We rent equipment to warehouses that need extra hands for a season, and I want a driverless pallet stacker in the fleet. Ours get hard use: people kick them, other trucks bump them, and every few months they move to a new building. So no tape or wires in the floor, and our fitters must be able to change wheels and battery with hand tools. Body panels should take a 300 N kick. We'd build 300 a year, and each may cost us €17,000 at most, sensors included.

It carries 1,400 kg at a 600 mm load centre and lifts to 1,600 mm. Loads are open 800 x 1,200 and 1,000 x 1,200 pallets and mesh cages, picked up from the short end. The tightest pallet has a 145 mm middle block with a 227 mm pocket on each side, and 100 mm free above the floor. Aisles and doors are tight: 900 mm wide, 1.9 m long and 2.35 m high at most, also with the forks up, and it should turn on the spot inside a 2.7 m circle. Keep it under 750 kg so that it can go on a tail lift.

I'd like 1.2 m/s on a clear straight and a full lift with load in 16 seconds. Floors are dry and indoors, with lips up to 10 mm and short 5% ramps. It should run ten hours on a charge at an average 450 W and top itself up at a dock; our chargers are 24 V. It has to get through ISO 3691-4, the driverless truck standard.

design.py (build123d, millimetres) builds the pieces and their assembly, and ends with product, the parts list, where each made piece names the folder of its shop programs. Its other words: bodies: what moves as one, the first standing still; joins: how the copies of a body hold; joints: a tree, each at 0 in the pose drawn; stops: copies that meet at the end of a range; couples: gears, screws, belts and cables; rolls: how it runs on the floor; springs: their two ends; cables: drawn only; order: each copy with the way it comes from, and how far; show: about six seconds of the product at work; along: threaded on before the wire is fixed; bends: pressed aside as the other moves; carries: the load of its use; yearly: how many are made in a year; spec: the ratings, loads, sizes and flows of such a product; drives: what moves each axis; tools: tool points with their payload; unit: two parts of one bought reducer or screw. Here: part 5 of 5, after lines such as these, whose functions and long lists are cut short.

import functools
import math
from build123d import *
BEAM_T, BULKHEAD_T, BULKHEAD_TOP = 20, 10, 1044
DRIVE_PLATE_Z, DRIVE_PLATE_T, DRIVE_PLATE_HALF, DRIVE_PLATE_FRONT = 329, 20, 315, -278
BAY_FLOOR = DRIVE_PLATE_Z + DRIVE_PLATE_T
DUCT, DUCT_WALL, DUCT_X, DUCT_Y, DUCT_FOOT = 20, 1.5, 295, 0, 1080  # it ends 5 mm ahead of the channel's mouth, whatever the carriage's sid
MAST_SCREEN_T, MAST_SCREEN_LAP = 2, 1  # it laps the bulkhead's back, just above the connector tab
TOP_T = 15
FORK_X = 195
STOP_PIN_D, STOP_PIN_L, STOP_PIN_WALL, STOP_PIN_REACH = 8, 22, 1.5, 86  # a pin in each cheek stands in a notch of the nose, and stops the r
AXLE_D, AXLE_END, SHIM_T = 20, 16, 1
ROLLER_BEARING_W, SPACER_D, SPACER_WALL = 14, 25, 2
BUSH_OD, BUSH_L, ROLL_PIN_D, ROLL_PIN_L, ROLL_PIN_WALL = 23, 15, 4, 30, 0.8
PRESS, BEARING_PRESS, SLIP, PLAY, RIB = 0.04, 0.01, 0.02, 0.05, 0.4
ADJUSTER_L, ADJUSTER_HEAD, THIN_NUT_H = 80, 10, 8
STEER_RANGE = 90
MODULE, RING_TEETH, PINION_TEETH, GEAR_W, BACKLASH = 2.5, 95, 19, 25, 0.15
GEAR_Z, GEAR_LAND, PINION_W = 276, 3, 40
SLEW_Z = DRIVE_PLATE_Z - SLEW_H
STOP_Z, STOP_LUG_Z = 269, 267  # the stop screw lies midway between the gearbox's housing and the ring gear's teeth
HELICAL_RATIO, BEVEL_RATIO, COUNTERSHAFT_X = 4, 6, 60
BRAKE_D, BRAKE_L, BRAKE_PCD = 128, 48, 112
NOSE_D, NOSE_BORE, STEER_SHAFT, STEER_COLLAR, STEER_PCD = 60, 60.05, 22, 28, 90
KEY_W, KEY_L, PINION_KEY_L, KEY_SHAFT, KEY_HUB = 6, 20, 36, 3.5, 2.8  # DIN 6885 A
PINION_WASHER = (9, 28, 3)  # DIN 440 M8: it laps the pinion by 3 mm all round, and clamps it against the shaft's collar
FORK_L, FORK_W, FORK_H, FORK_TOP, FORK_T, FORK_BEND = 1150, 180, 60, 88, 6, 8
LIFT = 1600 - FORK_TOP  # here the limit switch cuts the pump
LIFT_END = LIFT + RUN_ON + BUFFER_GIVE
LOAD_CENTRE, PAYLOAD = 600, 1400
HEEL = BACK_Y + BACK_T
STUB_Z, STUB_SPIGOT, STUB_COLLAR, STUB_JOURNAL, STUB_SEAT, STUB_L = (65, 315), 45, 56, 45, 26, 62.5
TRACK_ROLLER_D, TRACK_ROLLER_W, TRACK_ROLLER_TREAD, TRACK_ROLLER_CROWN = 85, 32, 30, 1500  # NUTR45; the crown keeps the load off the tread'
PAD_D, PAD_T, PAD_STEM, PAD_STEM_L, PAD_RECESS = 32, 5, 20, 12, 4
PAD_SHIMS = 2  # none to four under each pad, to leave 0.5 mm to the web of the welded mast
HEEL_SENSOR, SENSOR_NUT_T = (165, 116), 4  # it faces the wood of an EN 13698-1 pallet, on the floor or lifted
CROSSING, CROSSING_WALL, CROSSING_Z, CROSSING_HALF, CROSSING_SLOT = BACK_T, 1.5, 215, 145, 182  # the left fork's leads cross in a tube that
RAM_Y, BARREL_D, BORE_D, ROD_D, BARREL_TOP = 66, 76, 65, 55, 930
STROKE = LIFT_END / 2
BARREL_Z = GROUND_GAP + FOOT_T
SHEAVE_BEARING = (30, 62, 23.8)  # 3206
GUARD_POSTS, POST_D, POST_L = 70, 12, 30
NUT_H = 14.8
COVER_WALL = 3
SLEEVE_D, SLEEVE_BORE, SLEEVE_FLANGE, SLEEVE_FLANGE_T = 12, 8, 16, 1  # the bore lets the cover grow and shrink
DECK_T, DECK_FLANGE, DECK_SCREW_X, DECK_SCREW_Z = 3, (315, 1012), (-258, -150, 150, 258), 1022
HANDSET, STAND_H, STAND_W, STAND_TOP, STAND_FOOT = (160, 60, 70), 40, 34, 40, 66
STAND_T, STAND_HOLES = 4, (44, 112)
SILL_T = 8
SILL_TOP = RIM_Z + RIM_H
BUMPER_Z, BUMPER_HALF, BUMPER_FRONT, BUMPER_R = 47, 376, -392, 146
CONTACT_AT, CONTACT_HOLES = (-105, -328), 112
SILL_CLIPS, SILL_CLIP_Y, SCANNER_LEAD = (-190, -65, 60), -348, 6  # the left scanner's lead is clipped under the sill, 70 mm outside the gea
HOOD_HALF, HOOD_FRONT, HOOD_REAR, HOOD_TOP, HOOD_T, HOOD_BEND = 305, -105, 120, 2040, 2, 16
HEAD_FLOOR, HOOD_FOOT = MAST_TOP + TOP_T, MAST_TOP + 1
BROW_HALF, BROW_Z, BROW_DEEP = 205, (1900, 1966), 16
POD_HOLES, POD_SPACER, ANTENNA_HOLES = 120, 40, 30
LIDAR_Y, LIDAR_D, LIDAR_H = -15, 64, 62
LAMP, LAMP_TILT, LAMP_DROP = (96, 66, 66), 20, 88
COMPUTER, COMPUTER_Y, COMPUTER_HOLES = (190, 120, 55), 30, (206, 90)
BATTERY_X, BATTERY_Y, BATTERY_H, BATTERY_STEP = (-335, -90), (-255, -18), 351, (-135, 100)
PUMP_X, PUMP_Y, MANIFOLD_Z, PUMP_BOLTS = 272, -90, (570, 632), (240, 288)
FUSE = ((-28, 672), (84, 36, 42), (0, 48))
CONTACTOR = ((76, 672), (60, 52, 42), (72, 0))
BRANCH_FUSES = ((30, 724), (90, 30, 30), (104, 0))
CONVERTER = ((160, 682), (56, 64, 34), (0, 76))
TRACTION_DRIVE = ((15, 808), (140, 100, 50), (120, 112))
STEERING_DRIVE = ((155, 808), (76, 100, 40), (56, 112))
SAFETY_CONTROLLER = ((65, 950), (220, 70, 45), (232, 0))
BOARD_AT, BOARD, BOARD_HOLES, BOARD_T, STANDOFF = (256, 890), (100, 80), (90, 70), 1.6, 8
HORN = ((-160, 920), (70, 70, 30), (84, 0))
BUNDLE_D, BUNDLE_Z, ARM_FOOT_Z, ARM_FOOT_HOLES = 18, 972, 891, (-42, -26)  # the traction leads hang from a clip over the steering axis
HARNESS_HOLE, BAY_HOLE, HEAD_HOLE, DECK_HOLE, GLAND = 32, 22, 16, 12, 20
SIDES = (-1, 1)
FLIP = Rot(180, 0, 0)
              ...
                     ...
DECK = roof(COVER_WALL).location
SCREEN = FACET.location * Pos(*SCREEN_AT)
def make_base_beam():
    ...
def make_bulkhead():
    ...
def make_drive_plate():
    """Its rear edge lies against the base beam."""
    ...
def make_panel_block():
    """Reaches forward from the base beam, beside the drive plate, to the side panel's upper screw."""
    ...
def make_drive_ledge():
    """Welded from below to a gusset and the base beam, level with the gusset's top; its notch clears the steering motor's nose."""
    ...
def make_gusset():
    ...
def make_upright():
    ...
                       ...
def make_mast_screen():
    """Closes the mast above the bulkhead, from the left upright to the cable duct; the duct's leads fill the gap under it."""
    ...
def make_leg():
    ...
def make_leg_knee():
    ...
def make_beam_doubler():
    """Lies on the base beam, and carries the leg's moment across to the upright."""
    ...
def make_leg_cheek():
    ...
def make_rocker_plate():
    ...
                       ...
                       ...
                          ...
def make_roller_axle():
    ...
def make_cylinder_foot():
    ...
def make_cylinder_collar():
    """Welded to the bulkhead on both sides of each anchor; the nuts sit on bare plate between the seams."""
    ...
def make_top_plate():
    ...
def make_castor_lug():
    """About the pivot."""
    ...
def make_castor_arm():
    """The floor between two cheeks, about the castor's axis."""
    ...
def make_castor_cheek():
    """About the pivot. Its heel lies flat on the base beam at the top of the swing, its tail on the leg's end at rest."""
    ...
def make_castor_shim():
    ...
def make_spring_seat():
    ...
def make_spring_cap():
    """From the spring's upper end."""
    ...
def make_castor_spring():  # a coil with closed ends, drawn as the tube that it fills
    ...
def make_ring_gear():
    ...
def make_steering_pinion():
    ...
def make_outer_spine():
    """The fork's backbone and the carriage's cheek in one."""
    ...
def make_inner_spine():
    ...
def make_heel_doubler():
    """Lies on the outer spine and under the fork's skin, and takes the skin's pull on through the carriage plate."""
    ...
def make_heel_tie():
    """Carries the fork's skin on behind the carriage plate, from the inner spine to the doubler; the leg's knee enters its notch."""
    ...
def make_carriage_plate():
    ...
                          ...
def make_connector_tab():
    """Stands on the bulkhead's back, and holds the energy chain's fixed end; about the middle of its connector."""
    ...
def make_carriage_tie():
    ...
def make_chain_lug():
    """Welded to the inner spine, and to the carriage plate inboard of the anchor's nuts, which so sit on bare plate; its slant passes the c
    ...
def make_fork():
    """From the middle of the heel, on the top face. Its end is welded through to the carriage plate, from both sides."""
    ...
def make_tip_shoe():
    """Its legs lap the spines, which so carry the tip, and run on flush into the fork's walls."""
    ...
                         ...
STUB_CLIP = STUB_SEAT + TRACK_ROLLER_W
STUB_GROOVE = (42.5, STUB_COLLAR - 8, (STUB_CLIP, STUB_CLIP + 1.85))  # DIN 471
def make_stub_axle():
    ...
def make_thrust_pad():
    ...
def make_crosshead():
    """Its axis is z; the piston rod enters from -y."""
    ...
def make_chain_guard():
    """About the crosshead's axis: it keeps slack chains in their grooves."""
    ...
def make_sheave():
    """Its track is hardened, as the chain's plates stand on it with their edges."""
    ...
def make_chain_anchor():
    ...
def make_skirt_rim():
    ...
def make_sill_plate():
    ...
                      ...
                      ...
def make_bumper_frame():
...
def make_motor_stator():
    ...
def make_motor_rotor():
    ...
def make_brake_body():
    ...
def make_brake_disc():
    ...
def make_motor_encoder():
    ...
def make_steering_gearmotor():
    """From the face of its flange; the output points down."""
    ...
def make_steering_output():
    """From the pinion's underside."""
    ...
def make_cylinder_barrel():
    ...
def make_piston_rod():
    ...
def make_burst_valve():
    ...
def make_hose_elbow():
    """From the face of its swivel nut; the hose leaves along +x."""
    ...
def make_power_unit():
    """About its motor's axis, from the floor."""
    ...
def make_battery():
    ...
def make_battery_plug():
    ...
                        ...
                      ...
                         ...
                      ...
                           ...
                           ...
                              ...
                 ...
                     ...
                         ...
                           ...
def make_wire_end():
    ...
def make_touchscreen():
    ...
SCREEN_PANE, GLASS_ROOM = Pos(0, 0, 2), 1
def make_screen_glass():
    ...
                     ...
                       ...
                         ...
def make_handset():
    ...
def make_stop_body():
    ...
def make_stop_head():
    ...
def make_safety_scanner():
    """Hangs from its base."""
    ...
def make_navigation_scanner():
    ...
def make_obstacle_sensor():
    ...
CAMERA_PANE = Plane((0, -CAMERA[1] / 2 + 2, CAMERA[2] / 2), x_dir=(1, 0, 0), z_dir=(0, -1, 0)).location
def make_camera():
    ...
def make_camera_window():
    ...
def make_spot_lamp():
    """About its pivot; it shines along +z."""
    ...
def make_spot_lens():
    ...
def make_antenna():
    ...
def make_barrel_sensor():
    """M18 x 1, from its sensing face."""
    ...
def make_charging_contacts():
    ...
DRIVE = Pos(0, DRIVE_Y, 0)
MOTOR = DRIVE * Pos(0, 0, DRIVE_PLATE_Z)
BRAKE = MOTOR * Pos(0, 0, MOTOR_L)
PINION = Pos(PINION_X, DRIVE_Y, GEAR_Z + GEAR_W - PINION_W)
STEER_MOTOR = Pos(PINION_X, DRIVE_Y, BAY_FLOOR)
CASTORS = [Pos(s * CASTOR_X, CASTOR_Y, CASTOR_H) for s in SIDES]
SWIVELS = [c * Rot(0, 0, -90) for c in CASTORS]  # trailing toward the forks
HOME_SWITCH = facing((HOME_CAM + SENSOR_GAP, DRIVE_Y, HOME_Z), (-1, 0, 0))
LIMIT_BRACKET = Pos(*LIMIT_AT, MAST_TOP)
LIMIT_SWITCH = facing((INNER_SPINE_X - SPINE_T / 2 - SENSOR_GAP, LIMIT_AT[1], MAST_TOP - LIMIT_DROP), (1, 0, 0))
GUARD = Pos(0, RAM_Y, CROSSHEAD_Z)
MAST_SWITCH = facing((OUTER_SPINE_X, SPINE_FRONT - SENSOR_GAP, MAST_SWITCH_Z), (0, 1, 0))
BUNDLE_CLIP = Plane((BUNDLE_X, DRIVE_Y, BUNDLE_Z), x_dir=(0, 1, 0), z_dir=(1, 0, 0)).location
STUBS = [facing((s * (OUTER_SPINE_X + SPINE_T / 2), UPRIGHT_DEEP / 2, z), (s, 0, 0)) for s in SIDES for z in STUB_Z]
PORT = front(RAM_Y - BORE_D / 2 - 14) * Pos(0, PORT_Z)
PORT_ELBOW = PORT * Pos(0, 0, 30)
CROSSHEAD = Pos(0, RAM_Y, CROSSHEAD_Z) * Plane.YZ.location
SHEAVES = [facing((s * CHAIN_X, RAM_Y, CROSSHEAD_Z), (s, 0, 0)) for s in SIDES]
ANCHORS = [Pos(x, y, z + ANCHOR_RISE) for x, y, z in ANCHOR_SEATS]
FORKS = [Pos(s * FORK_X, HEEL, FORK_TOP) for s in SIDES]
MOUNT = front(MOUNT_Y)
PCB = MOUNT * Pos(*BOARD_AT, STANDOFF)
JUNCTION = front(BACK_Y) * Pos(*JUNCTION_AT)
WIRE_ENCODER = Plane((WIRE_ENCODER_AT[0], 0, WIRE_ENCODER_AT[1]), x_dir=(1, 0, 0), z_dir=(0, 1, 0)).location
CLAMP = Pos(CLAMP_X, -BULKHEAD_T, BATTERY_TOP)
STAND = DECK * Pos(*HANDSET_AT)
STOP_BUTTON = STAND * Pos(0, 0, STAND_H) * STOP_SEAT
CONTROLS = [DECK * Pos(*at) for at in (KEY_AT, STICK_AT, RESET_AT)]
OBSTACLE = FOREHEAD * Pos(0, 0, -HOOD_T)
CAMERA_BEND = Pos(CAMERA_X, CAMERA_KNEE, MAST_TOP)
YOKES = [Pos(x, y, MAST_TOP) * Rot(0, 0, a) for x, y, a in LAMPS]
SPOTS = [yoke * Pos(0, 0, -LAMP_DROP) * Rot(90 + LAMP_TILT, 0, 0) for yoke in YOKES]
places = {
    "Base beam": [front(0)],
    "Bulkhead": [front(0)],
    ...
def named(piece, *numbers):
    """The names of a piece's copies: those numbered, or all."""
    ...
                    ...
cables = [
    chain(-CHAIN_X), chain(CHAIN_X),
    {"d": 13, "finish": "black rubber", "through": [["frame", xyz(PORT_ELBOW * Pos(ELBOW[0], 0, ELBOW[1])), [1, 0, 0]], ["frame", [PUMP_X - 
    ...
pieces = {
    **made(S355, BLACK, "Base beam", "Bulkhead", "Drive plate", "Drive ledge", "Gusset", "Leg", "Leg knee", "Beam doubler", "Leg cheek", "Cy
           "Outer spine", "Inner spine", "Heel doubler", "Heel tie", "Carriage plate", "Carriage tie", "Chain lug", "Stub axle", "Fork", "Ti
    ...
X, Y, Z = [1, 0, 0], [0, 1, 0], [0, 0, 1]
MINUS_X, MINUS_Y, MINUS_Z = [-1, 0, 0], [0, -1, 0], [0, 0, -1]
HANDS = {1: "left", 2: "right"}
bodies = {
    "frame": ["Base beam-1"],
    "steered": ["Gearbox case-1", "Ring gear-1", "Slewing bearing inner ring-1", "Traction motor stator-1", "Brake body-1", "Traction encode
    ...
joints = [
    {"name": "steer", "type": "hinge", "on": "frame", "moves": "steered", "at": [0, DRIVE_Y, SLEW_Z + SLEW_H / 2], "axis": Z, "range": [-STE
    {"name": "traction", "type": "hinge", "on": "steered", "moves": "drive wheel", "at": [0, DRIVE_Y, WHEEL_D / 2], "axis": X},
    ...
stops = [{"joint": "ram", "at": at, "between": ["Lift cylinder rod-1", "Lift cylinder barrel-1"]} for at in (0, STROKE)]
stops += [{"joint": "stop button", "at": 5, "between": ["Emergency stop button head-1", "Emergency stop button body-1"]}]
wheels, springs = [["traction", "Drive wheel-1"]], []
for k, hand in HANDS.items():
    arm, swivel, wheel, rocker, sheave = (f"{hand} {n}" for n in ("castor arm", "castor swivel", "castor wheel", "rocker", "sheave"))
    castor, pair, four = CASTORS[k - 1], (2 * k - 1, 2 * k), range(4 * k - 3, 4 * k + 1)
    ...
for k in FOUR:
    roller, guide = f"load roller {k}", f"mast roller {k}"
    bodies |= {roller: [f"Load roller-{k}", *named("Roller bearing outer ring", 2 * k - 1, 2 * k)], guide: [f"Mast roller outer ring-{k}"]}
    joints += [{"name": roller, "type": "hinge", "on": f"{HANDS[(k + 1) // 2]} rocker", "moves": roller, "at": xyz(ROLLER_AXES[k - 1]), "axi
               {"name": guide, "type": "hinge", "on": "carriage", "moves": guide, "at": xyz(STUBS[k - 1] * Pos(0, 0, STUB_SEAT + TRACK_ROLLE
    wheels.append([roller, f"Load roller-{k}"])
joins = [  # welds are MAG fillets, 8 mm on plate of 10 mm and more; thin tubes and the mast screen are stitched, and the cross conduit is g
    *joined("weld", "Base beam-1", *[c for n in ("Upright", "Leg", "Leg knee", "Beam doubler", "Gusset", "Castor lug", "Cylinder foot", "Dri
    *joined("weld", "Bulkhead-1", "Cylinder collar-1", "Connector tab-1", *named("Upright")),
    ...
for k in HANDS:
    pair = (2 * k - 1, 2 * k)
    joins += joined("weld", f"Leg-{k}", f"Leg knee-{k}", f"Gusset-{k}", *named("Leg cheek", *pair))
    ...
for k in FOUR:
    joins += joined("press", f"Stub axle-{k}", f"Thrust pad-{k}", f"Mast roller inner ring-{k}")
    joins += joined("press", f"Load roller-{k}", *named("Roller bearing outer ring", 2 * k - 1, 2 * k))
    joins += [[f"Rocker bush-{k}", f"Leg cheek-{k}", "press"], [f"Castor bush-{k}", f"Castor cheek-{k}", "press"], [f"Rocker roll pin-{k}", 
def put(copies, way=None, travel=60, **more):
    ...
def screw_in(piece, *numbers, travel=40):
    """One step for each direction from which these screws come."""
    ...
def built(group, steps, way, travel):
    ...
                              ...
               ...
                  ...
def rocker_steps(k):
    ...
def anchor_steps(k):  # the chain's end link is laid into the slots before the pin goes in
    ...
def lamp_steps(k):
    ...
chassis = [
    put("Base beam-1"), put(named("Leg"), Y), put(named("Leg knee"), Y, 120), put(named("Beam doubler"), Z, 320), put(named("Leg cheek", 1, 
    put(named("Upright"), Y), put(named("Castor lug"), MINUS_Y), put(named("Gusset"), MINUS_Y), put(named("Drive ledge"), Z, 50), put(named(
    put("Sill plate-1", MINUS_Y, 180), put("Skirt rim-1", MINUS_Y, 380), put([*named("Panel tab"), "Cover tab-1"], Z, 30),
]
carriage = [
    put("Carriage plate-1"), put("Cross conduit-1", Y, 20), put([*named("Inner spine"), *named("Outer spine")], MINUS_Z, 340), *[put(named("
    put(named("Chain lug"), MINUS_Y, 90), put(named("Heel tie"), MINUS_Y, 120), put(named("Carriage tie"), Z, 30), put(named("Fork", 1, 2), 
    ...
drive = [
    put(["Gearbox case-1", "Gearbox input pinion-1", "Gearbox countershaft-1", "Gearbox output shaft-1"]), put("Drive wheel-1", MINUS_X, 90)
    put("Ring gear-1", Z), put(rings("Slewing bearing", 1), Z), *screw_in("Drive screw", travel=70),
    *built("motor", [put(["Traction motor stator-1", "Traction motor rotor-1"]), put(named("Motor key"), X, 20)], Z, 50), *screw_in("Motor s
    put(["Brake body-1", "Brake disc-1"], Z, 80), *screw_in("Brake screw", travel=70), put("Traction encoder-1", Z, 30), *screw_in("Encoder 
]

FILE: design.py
steering = [put(["Steering motor-1", "Steering motor shaft-1"]), put("Pinion key-1", X, 20), put("Steering pinion-1", MINUS_Z, 45), put("Pinion washer-1", MINUS_Z, 10), put("Pinion screw-1", MINUS_Z, 30)]
crosshead = [put("Crosshead-1")]
for k in HANDS:
    crosshead += built(f"sheave {k}", [put(f"Sheave-{k}"), put(rings("Sheave bearing", k), out_of(k), 40), put(f"Sheave circlip-{k}", out_of(k), 20)], out_of(k), 45)
    crosshead.append(put(f"Crosshead circlip-{k}", out_of(k), 20))
electrics = [
    put("Electrical plate-1"), put([f"{n}-1" for n in ("Main fuse", "Main contactor", "Branch fuses", "Converter", "Traction drive", "Steering drive", "Safety controller")], MINUS_Y), *screw_in("Unit screw"),
    *screw_in("Board standoff"), put("Output board-1", MINUS_Y), *screw_in("Board screw"), put("Cable arm-1", MINUS_Y), *screw_in("Cable arm screw"), put("Traction lead clip-1", X, 30), *screw_in("Clip screw", 1),
]
head = [put("Head hood-1"), put("Head brow-1", MINUS_Y), put("Head casing-1", Y, 230), *screw_in("Hatch nut", travel=10)]
for k in HANDS:
    pair = (2 * k - 1, 2 * k)
    head += [put(f"Antenna-{k}", out_of(k)), *screw_in("Antenna screw", *pair), *built(f"pod {k}", [put(f"Antenna pod-{k}"), *screw_in("Pod insert", *pair), *screw_in("Pod spacer", *pair)], out_of(k), 60), *screw_in("Pod screw", *pair)]
head += [put("Obstacle sensor-1", against(outward(OBSTACLE)), 40), *screw_in("Obstacle sensor screw"), put("Navigation scanner-1", Z), *screw_in("Navigation scanner screw")]
DECK_UP, SCREEN_OUT = outward(DECK), outward(SCREEN)
deck = [
    put("Deck-1"), put("Deck grommet-1", DECK_UP, 10), put(["Key switch-1", "Joystick-1", "Reset button-1"], DECK_UP), put(named("Control nut"), against(DECK_UP)),
    *built("handset", [put("Handset-1"), put(["Emergency stop button body-1", "Emergency stop button head-1"], MINUS_X, 20), put("Handset stand-1", against(DECK_UP)), *screw_in("Handset screw"), *screw_in("Stand grommet", travel=10)], DECK_UP, 40), *screw_in("Stand screw"),
]

order = [*chassis, put("Duct grommet-1", MINUS_Z, 20), *screw_in("Sill grommet", travel=15), put(["Encoder grommet-1", "Harness grommet-1", "Cable gland-1"], MINUS_Y, 20),
         put("Steering home switch-1", MINUS_X), put("Mast switch-1", Y), *screw_in("Sensor nut", 7, 8), *screw_in("Web screw"), put("Energy chain connector-1", X, 20), *screw_in("Connector screw", 1, 2, travel=25),
         put(named("Scanner lead clip"), MINUS_Z, 30), *screw_in("Clip screw", 2, 3, 4), put("Drive plate-1", MINUS_Y, 300), *screw_in("Drive plate screw"), *screw_in("Plate grommet", travel=25)]
for k, hand in HANDS.items():
    pair, four = (2 * k - 1, 2 * k), range(4 * k - 3, 4 * k + 1)
    bushes = lambda piece: [put(f"{piece}-{n}", out_of(side), 20) for n, side in zip(pair, HANDS)]
    order += [*bushes("Rocker bush"), *built(f"{hand} rocker", rocker_steps(k), Z, 90), put(f"Rocker pin-{k}", out_of(k), 130), put(named("Rocker roll pin", *pair), Z, 40)]
    order += [put(f"Rocker stop pin-{n}", out_of(side), 30) for n, side in zip(pair, HANDS)]
    order += built(f"{hand} adjuster", [put(f"Adjusting screw-{k}"), put(f"Adjusting nut-{k}", Z, 30)], MINUS_Z, 30)
    castor = [put(f"Castor arm-{k}"), put(named("Castor cheek", *pair), Z), *bushes("Castor bush"), put(f"Spring seat-{k}", Z), *[put(f"Castor shim-{n}", MINUS_Z) for n in four[::-1]],
              put([f"Castor {n}-{k}" for n in ("plate", "fork", "wheel")], MINUS_Z), *screw_in("Castor screw", *four), put(f"Castor spring-{k}", Z), put(f"Spring cap-{k}", Z)]
    order += [{"group": f"{hand} castor", "steps": castor}, put(f"@{hand} castor", path=[[0, 0, -5], [0, -8, 0], [0, 0, -315]])]  # its heel passes ahead of the leg's end
    order += [put(f"Castor pin-{k}", out_of(k), 180), put(f"Castor roll pin-{k}", MINUS_Z, 40)]  # the pin goes in with the spring slack; then the adjusting screw is turned down onto the cap, half a turn further, and locked
order += [
    *built("drive unit", drive, MINUS_Z, 620), *screw_in("Slewing ring screw"), put("Steering stop screw-1", Y),  # castors and drive go in from below, with the chassis on trestles
    *built("steering", steering, Z, 105), *screw_in("Steering motor screw"),
    put(named("Safety scanner"), MINUS_Z), *screw_in("Scanner screw"),
    put("Bumper frame-1", MINUS_Z), *screw_in("Bumper screw", travel=50), *screw_in("Bumper nose screw"), put("Bumper strip-1", Z, 40),
    put("Height encoder-1", Y), *screw_in("Height encoder screw"),
    put(["Lift cylinder barrel-1", "Lift cylinder rod-1"], Z, 830), *screw_in("Cylinder set screw"), put("Hose burst valve-1", MINUS_Y, 45), put("Hose elbow-1", MINUS_Y, 20), *anchor_steps(1), *anchor_steps(2),
    *built("carriage", carriage, Z, 1860), *built("crosshead", crosshead, Z, 130), *screw_in("Crosshead set screw"), put(named("Guard post"), Z), put("Chain guard-1", Z), *screw_in("Guard screw", travel=50),
    *built("electrics", electrics, MINUS_Y, 150), *screw_in("Electrical plate screw"), put("Horn-1", MINUS_Y), *screw_in("Horn screw"),
]
for k, hand in HANDS.items():
    panel = f"{hand.capitalize()} side panel-1"
    order += built(f"{hand} panel", [put(panel), *[put(n, outward(places["Panel nut"][3 * k - 1]), 10) for n in [named("Panel nut", *range(3 * k - 2, 3 * k + 1))]]], out_of(k), 60)
order += [
    *screw_in("Panel flange screw"), *screw_in("Panel screw"),
    put("Hydraulic power unit-1", MINUS_Y, 330), *screw_in("Power unit screw"),
    put("Battery-1", MINUS_Y, 330), *screw_in("Battery screw"), put("Battery clamp-1", Z, 40), *screw_in("Clamp screw"), put("Battery plug-1", Z, 30),
    put("Top plate-1", Z), *screw_in("Top plate screw"), *screw_in("Head grommet"), *screw_in("Lift buffer"), put("Computer-1", Z), *screw_in("Computer screw"),
    *built("limit switch", [put("Lift limit switch-1"), put("Sensor nut-5", X, 30), put("Switch bracket-1", X, 60), *screw_in("Sensor nut", 6)], MINUS_Z, 30), *screw_in("Switch bracket screw"),
    put("Camera bracket-1", MINUS_Z), *screw_in("Bracket screw"), *lamp_steps(1), *lamp_steps(2),
    *built("head", head, Z, 190), *screw_in("Hood screw"), put("Head hatch-1", Y), *screw_in("Hatch screw"), put(["Camera-1", "Camera window-1"], outward(CAMERA_BEND * CAMERA_SEAT * CAMERA_PANE), 50), *screw_in("Camera screw"),
    *built("deck", deck, Z, 70), *screw_in("Deck screw", travel=260),
    put("Charging contacts-1", MINUS_Y, 80), *screw_in("Contact screw"),
    {"group": "cover", "steps": [put("Front cover-1"), *screw_in("Cover sleeve", travel=10), put(["Touchscreen-1", "Touchscreen glass-1"], SCREEN_OUT), put("Screen stirrup-1", against(SCREEN_OUT), 40), *screw_in("Screen screw", travel=15)]},
    put("@cover", path=[[0, 0, 12], [0, -380, 0]]), *screw_in("Cover screw"), *screw_in("Front screw"),  # it lifts over the charging contacts
]

TRAVEL = 300  # degrees of the drive wheel for 600 mm
product = {
    "name": "Autonomous forklift AGV (driverless pallet stacker)",
    "yearly": 300,
    "pieces": pieces, "bodies": bodies, "joins": joins, "joints": joints, "stops": stops, "springs": springs, "bends": [[f"Lift buffer-{k}", f"Carriage tie-{k}"] for k in HANDS], "cables": cables, "order": order,
    "couples": [
        {"follows": "pinion", "drive": "steer", "ratio": -RING_TEETH / PINION_TEETH, "between": ["Steering pinion-1", "Ring gear-1"]},
        {"follows": "countershaft", "drive": "traction", "ratio": -BEVEL_RATIO, "between": ["Gearbox countershaft-1", "Gearbox output shaft-1"], "unit": True},
        {"follows": "rotor", "drive": "countershaft", "ratio": -HELICAL_RATIO, "between": ["Gearbox input pinion-1", "Gearbox countershaft-1"], "unit": True},
        {"follows": "ram", "drive": "lift", "ratio": STROKE / LIFT_END, "cable": True},  # the chains run over the crosshead, 2:1
    ],
    "drives": [
        {"joint": "steer", "by": ["Steering motor-1", "Steering motor shaft-1"], "rated": 190, "peak": 450, "speed": 90},  # 1.27 N m x 35 x 5 x 0.86
        {"joint": "traction", "by": ["Traction motor stator-1", "Traction motor rotor-1"], "rated": 108, "peak": 270, "speed": 700, "brake": True},  # 4.8 N m x 24 x 0.94; 1.4 m/s
        {"joint": "lift", "by": ["Lift cylinder barrel-1", "Lift cylinder rod-1"], "rated": 16000, "peak": 17600, "speed": 115, "brake": True},  # 145 and 160 bar on 55 mm x 0.93, halved by the chains; the brake is the power unit's check valve
    ],
    "tools": [{"on": f"Fork-{k}", "at": [SIDES[k - 1] * FORK_X, HEEL + LOAD_CENTRE, FORK_TOP], "payload_kg": PAYLOAD / 2} for k in HANDS],
    "carries": [{"on": ["Fork-1", "Fork-2"], "newtons": round(PAYLOAD * 9.81)}],
    "rolls": {"along": MINUS_Y, "wheels": wheels, "driven_by": "traction"},
    "show": [
        {"move": {"traction": -TRAVEL}, "seconds": 1.2},
        {"move": {"lift": LIFT}, "seconds": 1.8},
        {"move": {"lift": 150}, "seconds": 1.4},
        {"move": {"traction": 0}, "seconds": 1.2},
        {"move": {"steer": STEER_RANGE}, "seconds": 0.7},
        {"move": {"steer": 0, "lift": 0}, "seconds": 0.7},
    ],
    "spec": {"grams": 685000, "size": [None, None, 2102], "volts": 24, "watts": 450, "run_hours": 10},
}

if __name__ == "__main__":
    def copies(piece, where):
        return [place * piece for place in (places[where] if isinstance(where, str) else where)]

    m4, m4_long, m6, m6_socket, m8 = button_screw(4, 8), button_screw(4, 12), button_screw(6, 10), socket_screw(6, 25), socket_screw(8, 30)
    m10, set_screw, key, sensor = socket_screw(10, 25), make_set_screw(), make_key(), make_barrel_sensor()
    wrapped_bush, roll_pin, shim = make_wrapped_bush(), make_roll_pin(ROLL_PIN_D, ROLL_PIN_L, ROLL_PIN_WALL), ring(AXLE_D + 0.1, 28, SHIM_T)
    mast_rollers = [s * Pos(0, 0, STUB_SEAT) for s in STUBS]
    sheave_bearings = [s * Pos(0, 0, -SHEAVE_BEARING[2] / 2) for s in SHEAVES]
    sheave_clips = [s * Pos(0, 0, SHEAVE_BEARING[2] / 2 + 0.05) for s in SHEAVES]
    assembly = Compound(children=[
        *copies(make_base_beam(), "Base beam"),  # Base beam
        *copies(make_bulkhead(), "Bulkhead"),  # Bulkhead
        *copies(make_drive_plate(), "Drive plate"),  # Drive plate
        *copies(make_drive_ledge(), "Drive ledge"),  # Drive ledge
        *copies(make_panel_block(), "Panel block"),  # Panel block
        *copies(m10, "Drive plate screw"),  # Drive plate screw
        *copies(rubber_bush(BAY_HOLE, DRIVE_PLATE_T), "Plate grommet"),  # Plate grommet
        *copies(make_gusset(), "Gusset"),  # Gusset
        *copies(make_upright(), "Upright"),  # Upright
        *copies(m6, "Web screw"),  # Web screw
        *copies(make_cable_duct(), "Cable duct"),  # Cable duct
        front(MAST_SCREEN_T) * make_mast_screen(),  # Mast screen-1
        *copies(tube_bush(DUCT, DUCT_WALL), "Cable duct"),  # Duct grommet
        *copies(make_connector_tab(), "Connector tab"),  # Connector tab
        *copies(rubber_bush(BAY_HOLE, SILL_T), "Sill grommet"),  # Sill grommet
        *copies(rubber_bush(BAY_HOLE, BULKHEAD_T), "Encoder grommet"),  # Encoder grommet
        *copies(rubber_bush(HARNESS_HOLE, BULKHEAD_T), "Harness grommet"),  # Harness grommet
        *copies(rubber_bush(HEAD_HOLE, TOP_T), "Head grommet"),  # Head grommet
        *copies(make_cable_gland(), "Cable gland"),  # Cable gland
        *copies(make_leg(), "Leg"),  # Leg
        *copies(make_leg_knee(), "Leg knee"),  # Leg knee
        *copies(make_beam_doubler(), "Beam doubler"),  # Beam doubler
        *copies(make_leg_cheek(), "Leg cheek"),  # Leg cheek
        *copies(make_cylinder_foot(), "Cylinder foot"),  # Cylinder foot
        *copies(make_cylinder_collar(), "Cylinder collar"),  # Cylinder collar
        *copies(make_castor_lug(), "Castor lug"),  # Castor lug
        *copies(make_skirt_rim(), "Skirt rim"),  # Skirt rim
        *copies(make_sill_plate(), "Sill plate"),  # Sill plate
        *copies(make_panel_tab(), "Panel tab"),  # Panel tab
        *copies(make_cover_tab(), "Cover tab"),  # Cover tab
        *copies(make_top_plate(), "Top plate"),  # Top plate
        *copies(m8, "Top plate screw"),  # Top plate screw

        *copies(make_rocker_plate(), "Rocker plate"),  # Rocker plate
        *copies(make_rocker_pin(), "Rocker pin"),  # Rocker pin
        *copies(wrapped_bush, "Rocker bush"),  # Rocker bush
        *copies(roll_pin, "Rocker roll pin"),  # Rocker roll pin
        *copies(make_roll_pin(STOP_PIN_D, STOP_PIN_L, STOP_PIN_WALL), "Rocker stop pin"),  # Rocker stop pin
        *copies(make_roller_axle(), "Roller axle"),  # Roller axle
        *copies(make_load_roller(), "Load roller"),  # Load roller
        *copies(ring(20, 28.6, ROLLER_BEARING_W), "Roller bearing"),  # Roller bearing inner ring
        *copies(ring(28.8, 47, ROLLER_BEARING_W), "Roller bearing"),  # Roller bearing outer ring
        *copies(make_roller_spacer(), "Roller spacer"),  # Roller spacer
        *copies(shim, "Roller shim"),  # Roller shim

        *copies(make_castor_arm(), "Castor arm"),  # Castor arm
        *copies(make_castor_pin(), "Castor pin"),  # Castor pin
        *copies(make_castor_cheek(), "Castor cheek"),  # Castor cheek
        *copies(wrapped_bush, "Castor bush"),  # Castor bush
        *copies(roll_pin, "Castor roll pin"),  # Castor roll pin
        *copies(make_castor_shim(), "Castor shim"),  # Castor shim
        *copies(make_spring_seat(), "Spring seat"),  # Spring seat
        *copies(make_castor_spring(), "Castor spring"),  # Castor spring
        *copies(make_spring_cap(), "Spring cap"),  # Spring cap
        *copies(make_adjusting_screw(), "Adjusting screw"),  # Adjusting screw
        *copies(hexagon(24, 16, THIN_NUT_H), "Adjusting nut"),  # Adjusting nut
        *copies(make_castor_plate(), CASTORS),  # Castor plate
        *copies(make_castor_fork(), SWIVELS),  # Castor fork
        *copies(make_castor_wheel(), SWIVELS),  # Castor wheel
        *copies(socket_screw(8, 20), "Castor screw"),  # Castor screw

        DRIVE * make_gearbox_case(),  # Gearbox case-1
        DRIVE * make_gearbox_input(),  # Gearbox input pinion-1
        DRIVE * Pos(COUNTERSHAFT_X, 0) * make_gearbox_countershaft(),  # Gearbox countershaft-1
        DRIVE * AXLE * make_gearbox_output(),  # Gearbox output shaft-1
        DRIVE * AXLE * make_drive_wheel(),  # Drive wheel-1
        *copies(m10, "Wheel screw"),  # Wheel screw
        DRIVE * Pos(0, 0, GEAR_Z) * make_ring_gear(),  # Ring gear-1
        DRIVE * Pos(0, 0, SLEW_Z) * make_slewing_inner_ring(),  # Slewing bearing inner ring-1
        DRIVE * Pos(0, 0, SLEW_Z) * make_slewing_outer_ring(),  # Slewing bearing outer ring-1
        *copies(m8, "Slewing ring screw"),  # Slewing ring screw
        MOTOR * make_motor_stator(),  # Traction motor stator-1
        MOTOR * make_motor_rotor(),  # Traction motor rotor-1
        *copies(key, "Motor key"),  # Motor key
        *copies(socket_screw(8, 60), "Drive screw"),  # Drive screw
        *copies(m8, "Motor screw"),  # Motor screw
        BRAKE * make_brake_body(),  # Brake body-1
        BRAKE * make_brake_disc(),  # Brake disc-1
        *copies(socket_screw(6, 60), "Brake screw"),  # Brake screw
        BRAKE * Pos(0, 0, BRAKE_L) * make_motor_encoder(),  # Traction encoder-1
        *copies(m4, "Encoder screw"),  # Encoder screw
        facing((0, 0, STOP_Z), Y) * socket_screw(16, 45),  # Steering stop screw-1
        STEER_MOTOR * make_steering_gearmotor(),  # Steering motor-1
        PINION * make_steering_output(),  # Steering motor shaft-1
        PINION * make_steering_pinion(),  # Steering pinion-1
        PINION * key_seat(STEER_SHAFT, PINION_W / 2) * make_key(PINION_KEY_L),  # Pinion key-1
        PINION * FLIP * ring(*PINION_WASHER),  # Pinion washer-1
        PINION * FLIP * Pos(0, 0, PINION_WASHER[2]) * button_screw(8, 20),  # Pinion screw-1
        *copies(m6_socket, "Steering motor screw"),  # Steering motor screw
        HOME_SWITCH * sensor,  # Steering home switch-1

        front(HEEL) * make_carriage_plate(),  # Carriage plate-1
        *copies(make_outer_spine(), "Outer spine"),  # Outer spine
        *copies(make_inner_spine(), "Inner spine"),  # Inner spine
        *copies(make_heel_doubler(), "Heel doubler"),  # Heel doubler
        *copies(make_heel_tie(), "Heel tie"),  # Heel tie
        *copies(make_carriage_tie(), "Carriage tie"),  # Carriage tie
        *copies(make_chain_lug(), "Chain lug"),  # Chain lug
        *copies(make_fork(), FORKS),  # Fork
        *copies(make_tip_shoe(), "Tip shoe"),  # Tip shoe
        *copies(make_fork_conduit(), "Fork conduit"),  # Fork conduit
        *copies(make_cross_conduit(), "Cross conduit"),  # Cross conduit
        *copies(tube_bush(CROSSING, CROSSING_WALL), "Conduit grommet"),  # Conduit grommet
        *copies(make_stub_axle(), STUBS),  # Stub axle
        *copies(ring(STUB_JOURNAL, 62, TRACK_ROLLER_W), mast_rollers),  # Mast roller inner ring
        *copies(make_mast_roller_tyre(), [r * Pos(0, 0, TRACK_ROLLER_W / 2) for r in mast_rollers]),  # Mast roller outer ring
        *copies(circlip(STUB_GROOVE[0], 4.7, 1.75), [s * Pos(0, 0, STUB_CLIP + 0.05) for s in STUBS]),  # Mast roller circlip
        *copies(shim, "Pad shim"),  # Pad shim
        *copies(make_thrust_pad(), [s * Pos(0, 0, STUB_L - PAD_RECESS + PAD_SHIMS * SHIM_T) for s in STUBS]),  # Thrust pad
        *copies(sensor, "Fork tip sensor"),  # Fork tip sensor
        *copies(sensor, "Heel sensor"),  # Heel sensor
        *copies(hexagon(24, 18, SENSOR_NUT_T), "Sensor nut"),  # Sensor nut
        JUNCTION * make_junction_box(),  # Junction box-1
        *copies(m4, "Junction box screw"),  # Junction box screw
        *copies(make_chain_connector(), "Energy chain connector"),  # Energy chain connector
        *copies(m4, "Connector screw"),  # Connector screw
        MAST_SWITCH * sensor,  # Mast switch-1

        Pos(0, RAM_Y, BARREL_Z) * make_cylinder_barrel(),  # Lift cylinder barrel-1
        Pos(0, RAM_Y, BARREL_Z) * make_piston_rod(),  # Lift cylinder rod-1
        *copies(set_screw, "Cylinder set screw"),  # Cylinder set screw
        PORT * make_burst_valve(),  # Hose burst valve-1
        PORT_ELBOW * make_hose_elbow(),  # Hose elbow-1
        CROSSHEAD * make_crosshead(),  # Crosshead-1
        *copies(set_screw, "Crosshead set screw"),  # Crosshead set screw
        *copies(make_sheave(), SHEAVES),  # Sheave
        *copies(ring(SHEAVE_BEARING[0], 42, SHEAVE_BEARING[2]), sheave_bearings),  # Sheave bearing inner ring
        *copies(ring(42.2, *SHEAVE_BEARING[1:]), sheave_bearings),  # Sheave bearing outer ring
        *copies(circlip(65, 5.5, 2, inside=True), sheave_clips),  # Sheave circlip
        *copies(circlip(28.6, 3.5, 1.5), sheave_clips),  # Crosshead circlip
        GUARD * make_chain_guard(),  # Chain guard-1
        *copies(ring(6.4, POST_D, POST_L), "Guard post"),  # Guard post
        *copies(button_screw(6, 45), "Guard screw"),  # Guard screw
        *copies(make_chain_anchor(), ANCHORS),  # Chain anchor
        *copies(make_anchor_pin(), "Anchor pin"),  # Anchor pin
        *copies(make_e_clip(), "Anchor clip"),  # Anchor clip
        *copies(hexagon(24, 16, NUT_H), "Anchor nut"),  # Anchor nut
        *copies(make_split_pin(), "Anchor split pin"),  # Anchor split pin
        Pos(PUMP_X, PUMP_Y) * make_power_unit(),  # Hydraulic power unit-1
        *copies(m10, "Power unit screw"),  # Power unit screw
        WIRE_ENCODER * make_height_encoder(),  # Height encoder-1
        *copies(m4, "Height encoder screw"),  # Height encoder screw
        *copies(make_wire_end(), "Wire end"),  # Wire end

        Pos(0, 0, BUMPER_Z) * make_bumper_frame(),  # Bumper frame-1
        Pos(0, 0, BUMPER_Z) * make_bumper_strip(),  # Bumper strip-1
        *copies(button_screw(8, 40), "Bumper screw"),  # Bumper screw
        *copies(make_countersunk_screw(), "Bumper nose screw"),  # Bumper nose screw
        *copies(make_safety_scanner(), "Safety scanner"),  # Safety scanner
        *copies(socket_screw(4, 16), "Scanner screw"),  # Scanner screw
        *copies(p_clip(SCANNER_LEAD), "Scanner lead clip"),  # Scanner lead clip
        *copies(m4, "Clip screw"),  # Clip screw
        Pos(*CONTACT_AT, SILL_TOP) * make_charging_contacts(),  # Charging contacts-1
        *copies(m4, "Contact screw"),  # Contact screw

        front(-BULKHEAD_T) * make_electrical_plate(),  # Electrical plate-1
        *copies(socket_screw(6, 16), "Electrical plate screw"),  # Electrical plate screw
        MOUNT * Pos(*FUSE[0]) * make_fuse_holder(),  # Main fuse-1
        MOUNT * Pos(*CONTACTOR[0]) * make_contactor(),  # Main contactor-1
        MOUNT * Pos(*BRANCH_FUSES[0]) * make_branch_fuses(),  # Branch fuses-1
        MOUNT * Pos(*CONVERTER[0]) * make_converter(),  # Converter-1
        MOUNT * Pos(*TRACTION_DRIVE[0]) * make_traction_drive(),  # Traction drive-1
        MOUNT * Pos(*STEERING_DRIVE[0]) * make_steering_drive(),  # Steering drive-1
        MOUNT * Pos(*SAFETY_CONTROLLER[0]) * make_safety_controller(),  # Safety controller-1
        *copies(m4, "Unit screw"),  # Unit screw
        Pos() * make_cable_arm(),  # Cable arm-1
        *copies(m4, "Cable arm screw"),  # Cable arm screw
        BUNDLE_CLIP * p_clip(BUNDLE_D),  # Traction lead clip-1
        PCB * make_output_board(),  # Output board-1
        *copies(standoff(3, 5.5, STANDOFF), "Board standoff"),  # Board standoff
        *copies(socket_screw(3, 6), "Board screw"),  # Board screw
        front(-BULKHEAD_T) * Pos(*HORN[0]) * make_horn(),  # Horn-1
        *copies(m4, "Horn screw"),  # Horn screw
        Pos(0, 0, BAY_FLOOR) * make_battery(),  # Battery-1
        Pos(-130, -190, BAY_FLOOR + BATTERY_H + 20) * make_battery_plug(),  # Battery plug-1
        *copies(m6_socket, "Battery screw"),  # Battery screw
        CLAMP * make_battery_clamp(),  # Battery clamp-1
        *copies(m6, "Clamp screw"),  # Clamp screw

        Pos() * make_left_side_panel(),  # Left side panel-1
        Pos() * make_right_side_panel(),  # Right side panel-1
        *copies(make_clinch_nut(), "Panel nut"),  # Panel nut
        *copies(m6, "Panel flange screw"),  # Panel flange screw
        *copies(m6, "Panel screw"),  # Panel screw
        Pos() * make_front_cover(),  # Front cover-1
        *copies(bush(SLEEVE_BORE, SLEEVE_D + PLAY, COVER_WALL, SLEEVE_FLANGE, SLEEVE_FLANGE_T), "Cover sleeve"),  # Cover sleeve
        *copies(m6, "Cover screw"),  # Cover screw
        *copies(m6, "Front screw"),  # Front screw
        SCREEN * make_touchscreen(),  # Touchscreen-1

        SCREEN * SCREEN_PANE * make_screen_glass(),  # Touchscreen glass-1
        SCREEN * make_screen_stirrup(),  # Screen stirrup-1
        *copies(m4_long, "Screen screw"),  # Screen screw
        Pos() * make_deck(),  # Deck-1
        *copies(m6, "Deck screw"),  # Deck screw
        STAND * rubber_bush(DECK_HOLE, DECK_T + 2),  # Deck grommet-1
        *copies(rubber_bush(DECK_HOLE, STAND_T), "Stand grommet"),  # Stand grommet
        CONTROLS[0] * make_key_switch(),  # Key switch-1
        CONTROLS[1] * make_joystick(),  # Joystick-1
        CONTROLS[2] * make_reset_button(),  # Reset button-1
        *copies(hexagon(26, 22, 6), "Control nut"),  # Control nut
        STAND * make_handset_stand(),  # Handset stand-1
        STAND * Pos(0, 0, STAND_H) * make_handset(),  # Handset-1
        STOP_BUTTON * make_stop_body(),  # Emergency stop button body-1
        STOP_BUTTON * make_stop_head(),  # Emergency stop button head-1
        *copies(m4_long, "Handset screw"),  # Handset screw
        *copies(m4, "Stand screw"),  # Stand screw

        Pos() * make_head_hood(),  # Head hood-1
        Pos() * make_head_casing(),  # Head casing-1
        front(HOOD_FRONT) * Pos(0, sum(BROW_Z) / 2) * make_head_brow(),  # Head brow-1
        *copies(m6, "Hood screw"),  # Hood screw
        HATCH_SEAT * make_head_hatch(),  # Head hatch-1
        *copies(make_clinch_nut(), "Hatch nut"),  # Hatch nut
        *copies(m6, "Hatch screw"),  # Hatch screw
        *copies(make_antenna_pod(), HEAD_ENDS),  # Antenna pod
        *copies(make_insert(), "Pod insert"),  # Pod insert
        *copies(standoff(4, 7, POD_SPACER), "Pod spacer"),  # Pod spacer
        *copies(m4, "Pod screw"),  # Pod screw
        *copies(make_antenna(), HEAD_ENDS),  # Antenna
        *copies(m4_long, "Antenna screw"),  # Antenna screw
        Pos(0, LIDAR_Y, HOOD_TOP) * make_navigation_scanner(),  # Navigation scanner-1
        *copies(m4_long, "Navigation scanner screw"),  # Navigation scanner screw
        OBSTACLE * make_obstacle_sensor(),  # Obstacle sensor-1
        *copies(m4_long, "Obstacle sensor screw"),  # Obstacle sensor screw
        Pos(0, COMPUTER_Y, HEAD_FLOOR) * make_computer(),  # Computer-1
        *copies(m4, "Computer screw"),  # Computer screw
        LIMIT_BRACKET * make_switch_bracket(),  # Switch bracket-1
        *copies(m6, "Switch bracket screw"),  # Switch bracket screw
        LIMIT_SWITCH * sensor,  # Lift limit switch-1
        *copies(make_lift_buffer(), "Lift buffer"),  # Lift buffer
        CAMERA_BEND * make_camera_bracket(),  # Camera bracket-1
        CAMERA_BEND * CAMERA_SEAT * make_camera(),  # Camera-1
        CAMERA_BEND * CAMERA_SEAT * CAMERA_PANE * make_camera_window(),  # Camera window-1
        *copies(m4, "Camera screw"),  # Camera screw
        *copies(m6, "Bracket screw"),  # Bracket screw
        *copies(make_lamp_yoke(), YOKES),  # Lamp yoke
        *copies(make_clinch_nut(), "Yoke nut"),  # Yoke nut
        *copies(m6_socket, "Yoke screw"),  # Yoke screw
        *copies(make_spot_lamp(), SPOTS),  # Spot lamp
        *copies(make_spot_lens(), [s * Pos(0, 0, LAMP[2] / 2 - 3) for s in SPOTS]),  # Spot lamp lens
        *copies(m6, "Lamp screw"),  # Lamp screw
    ])
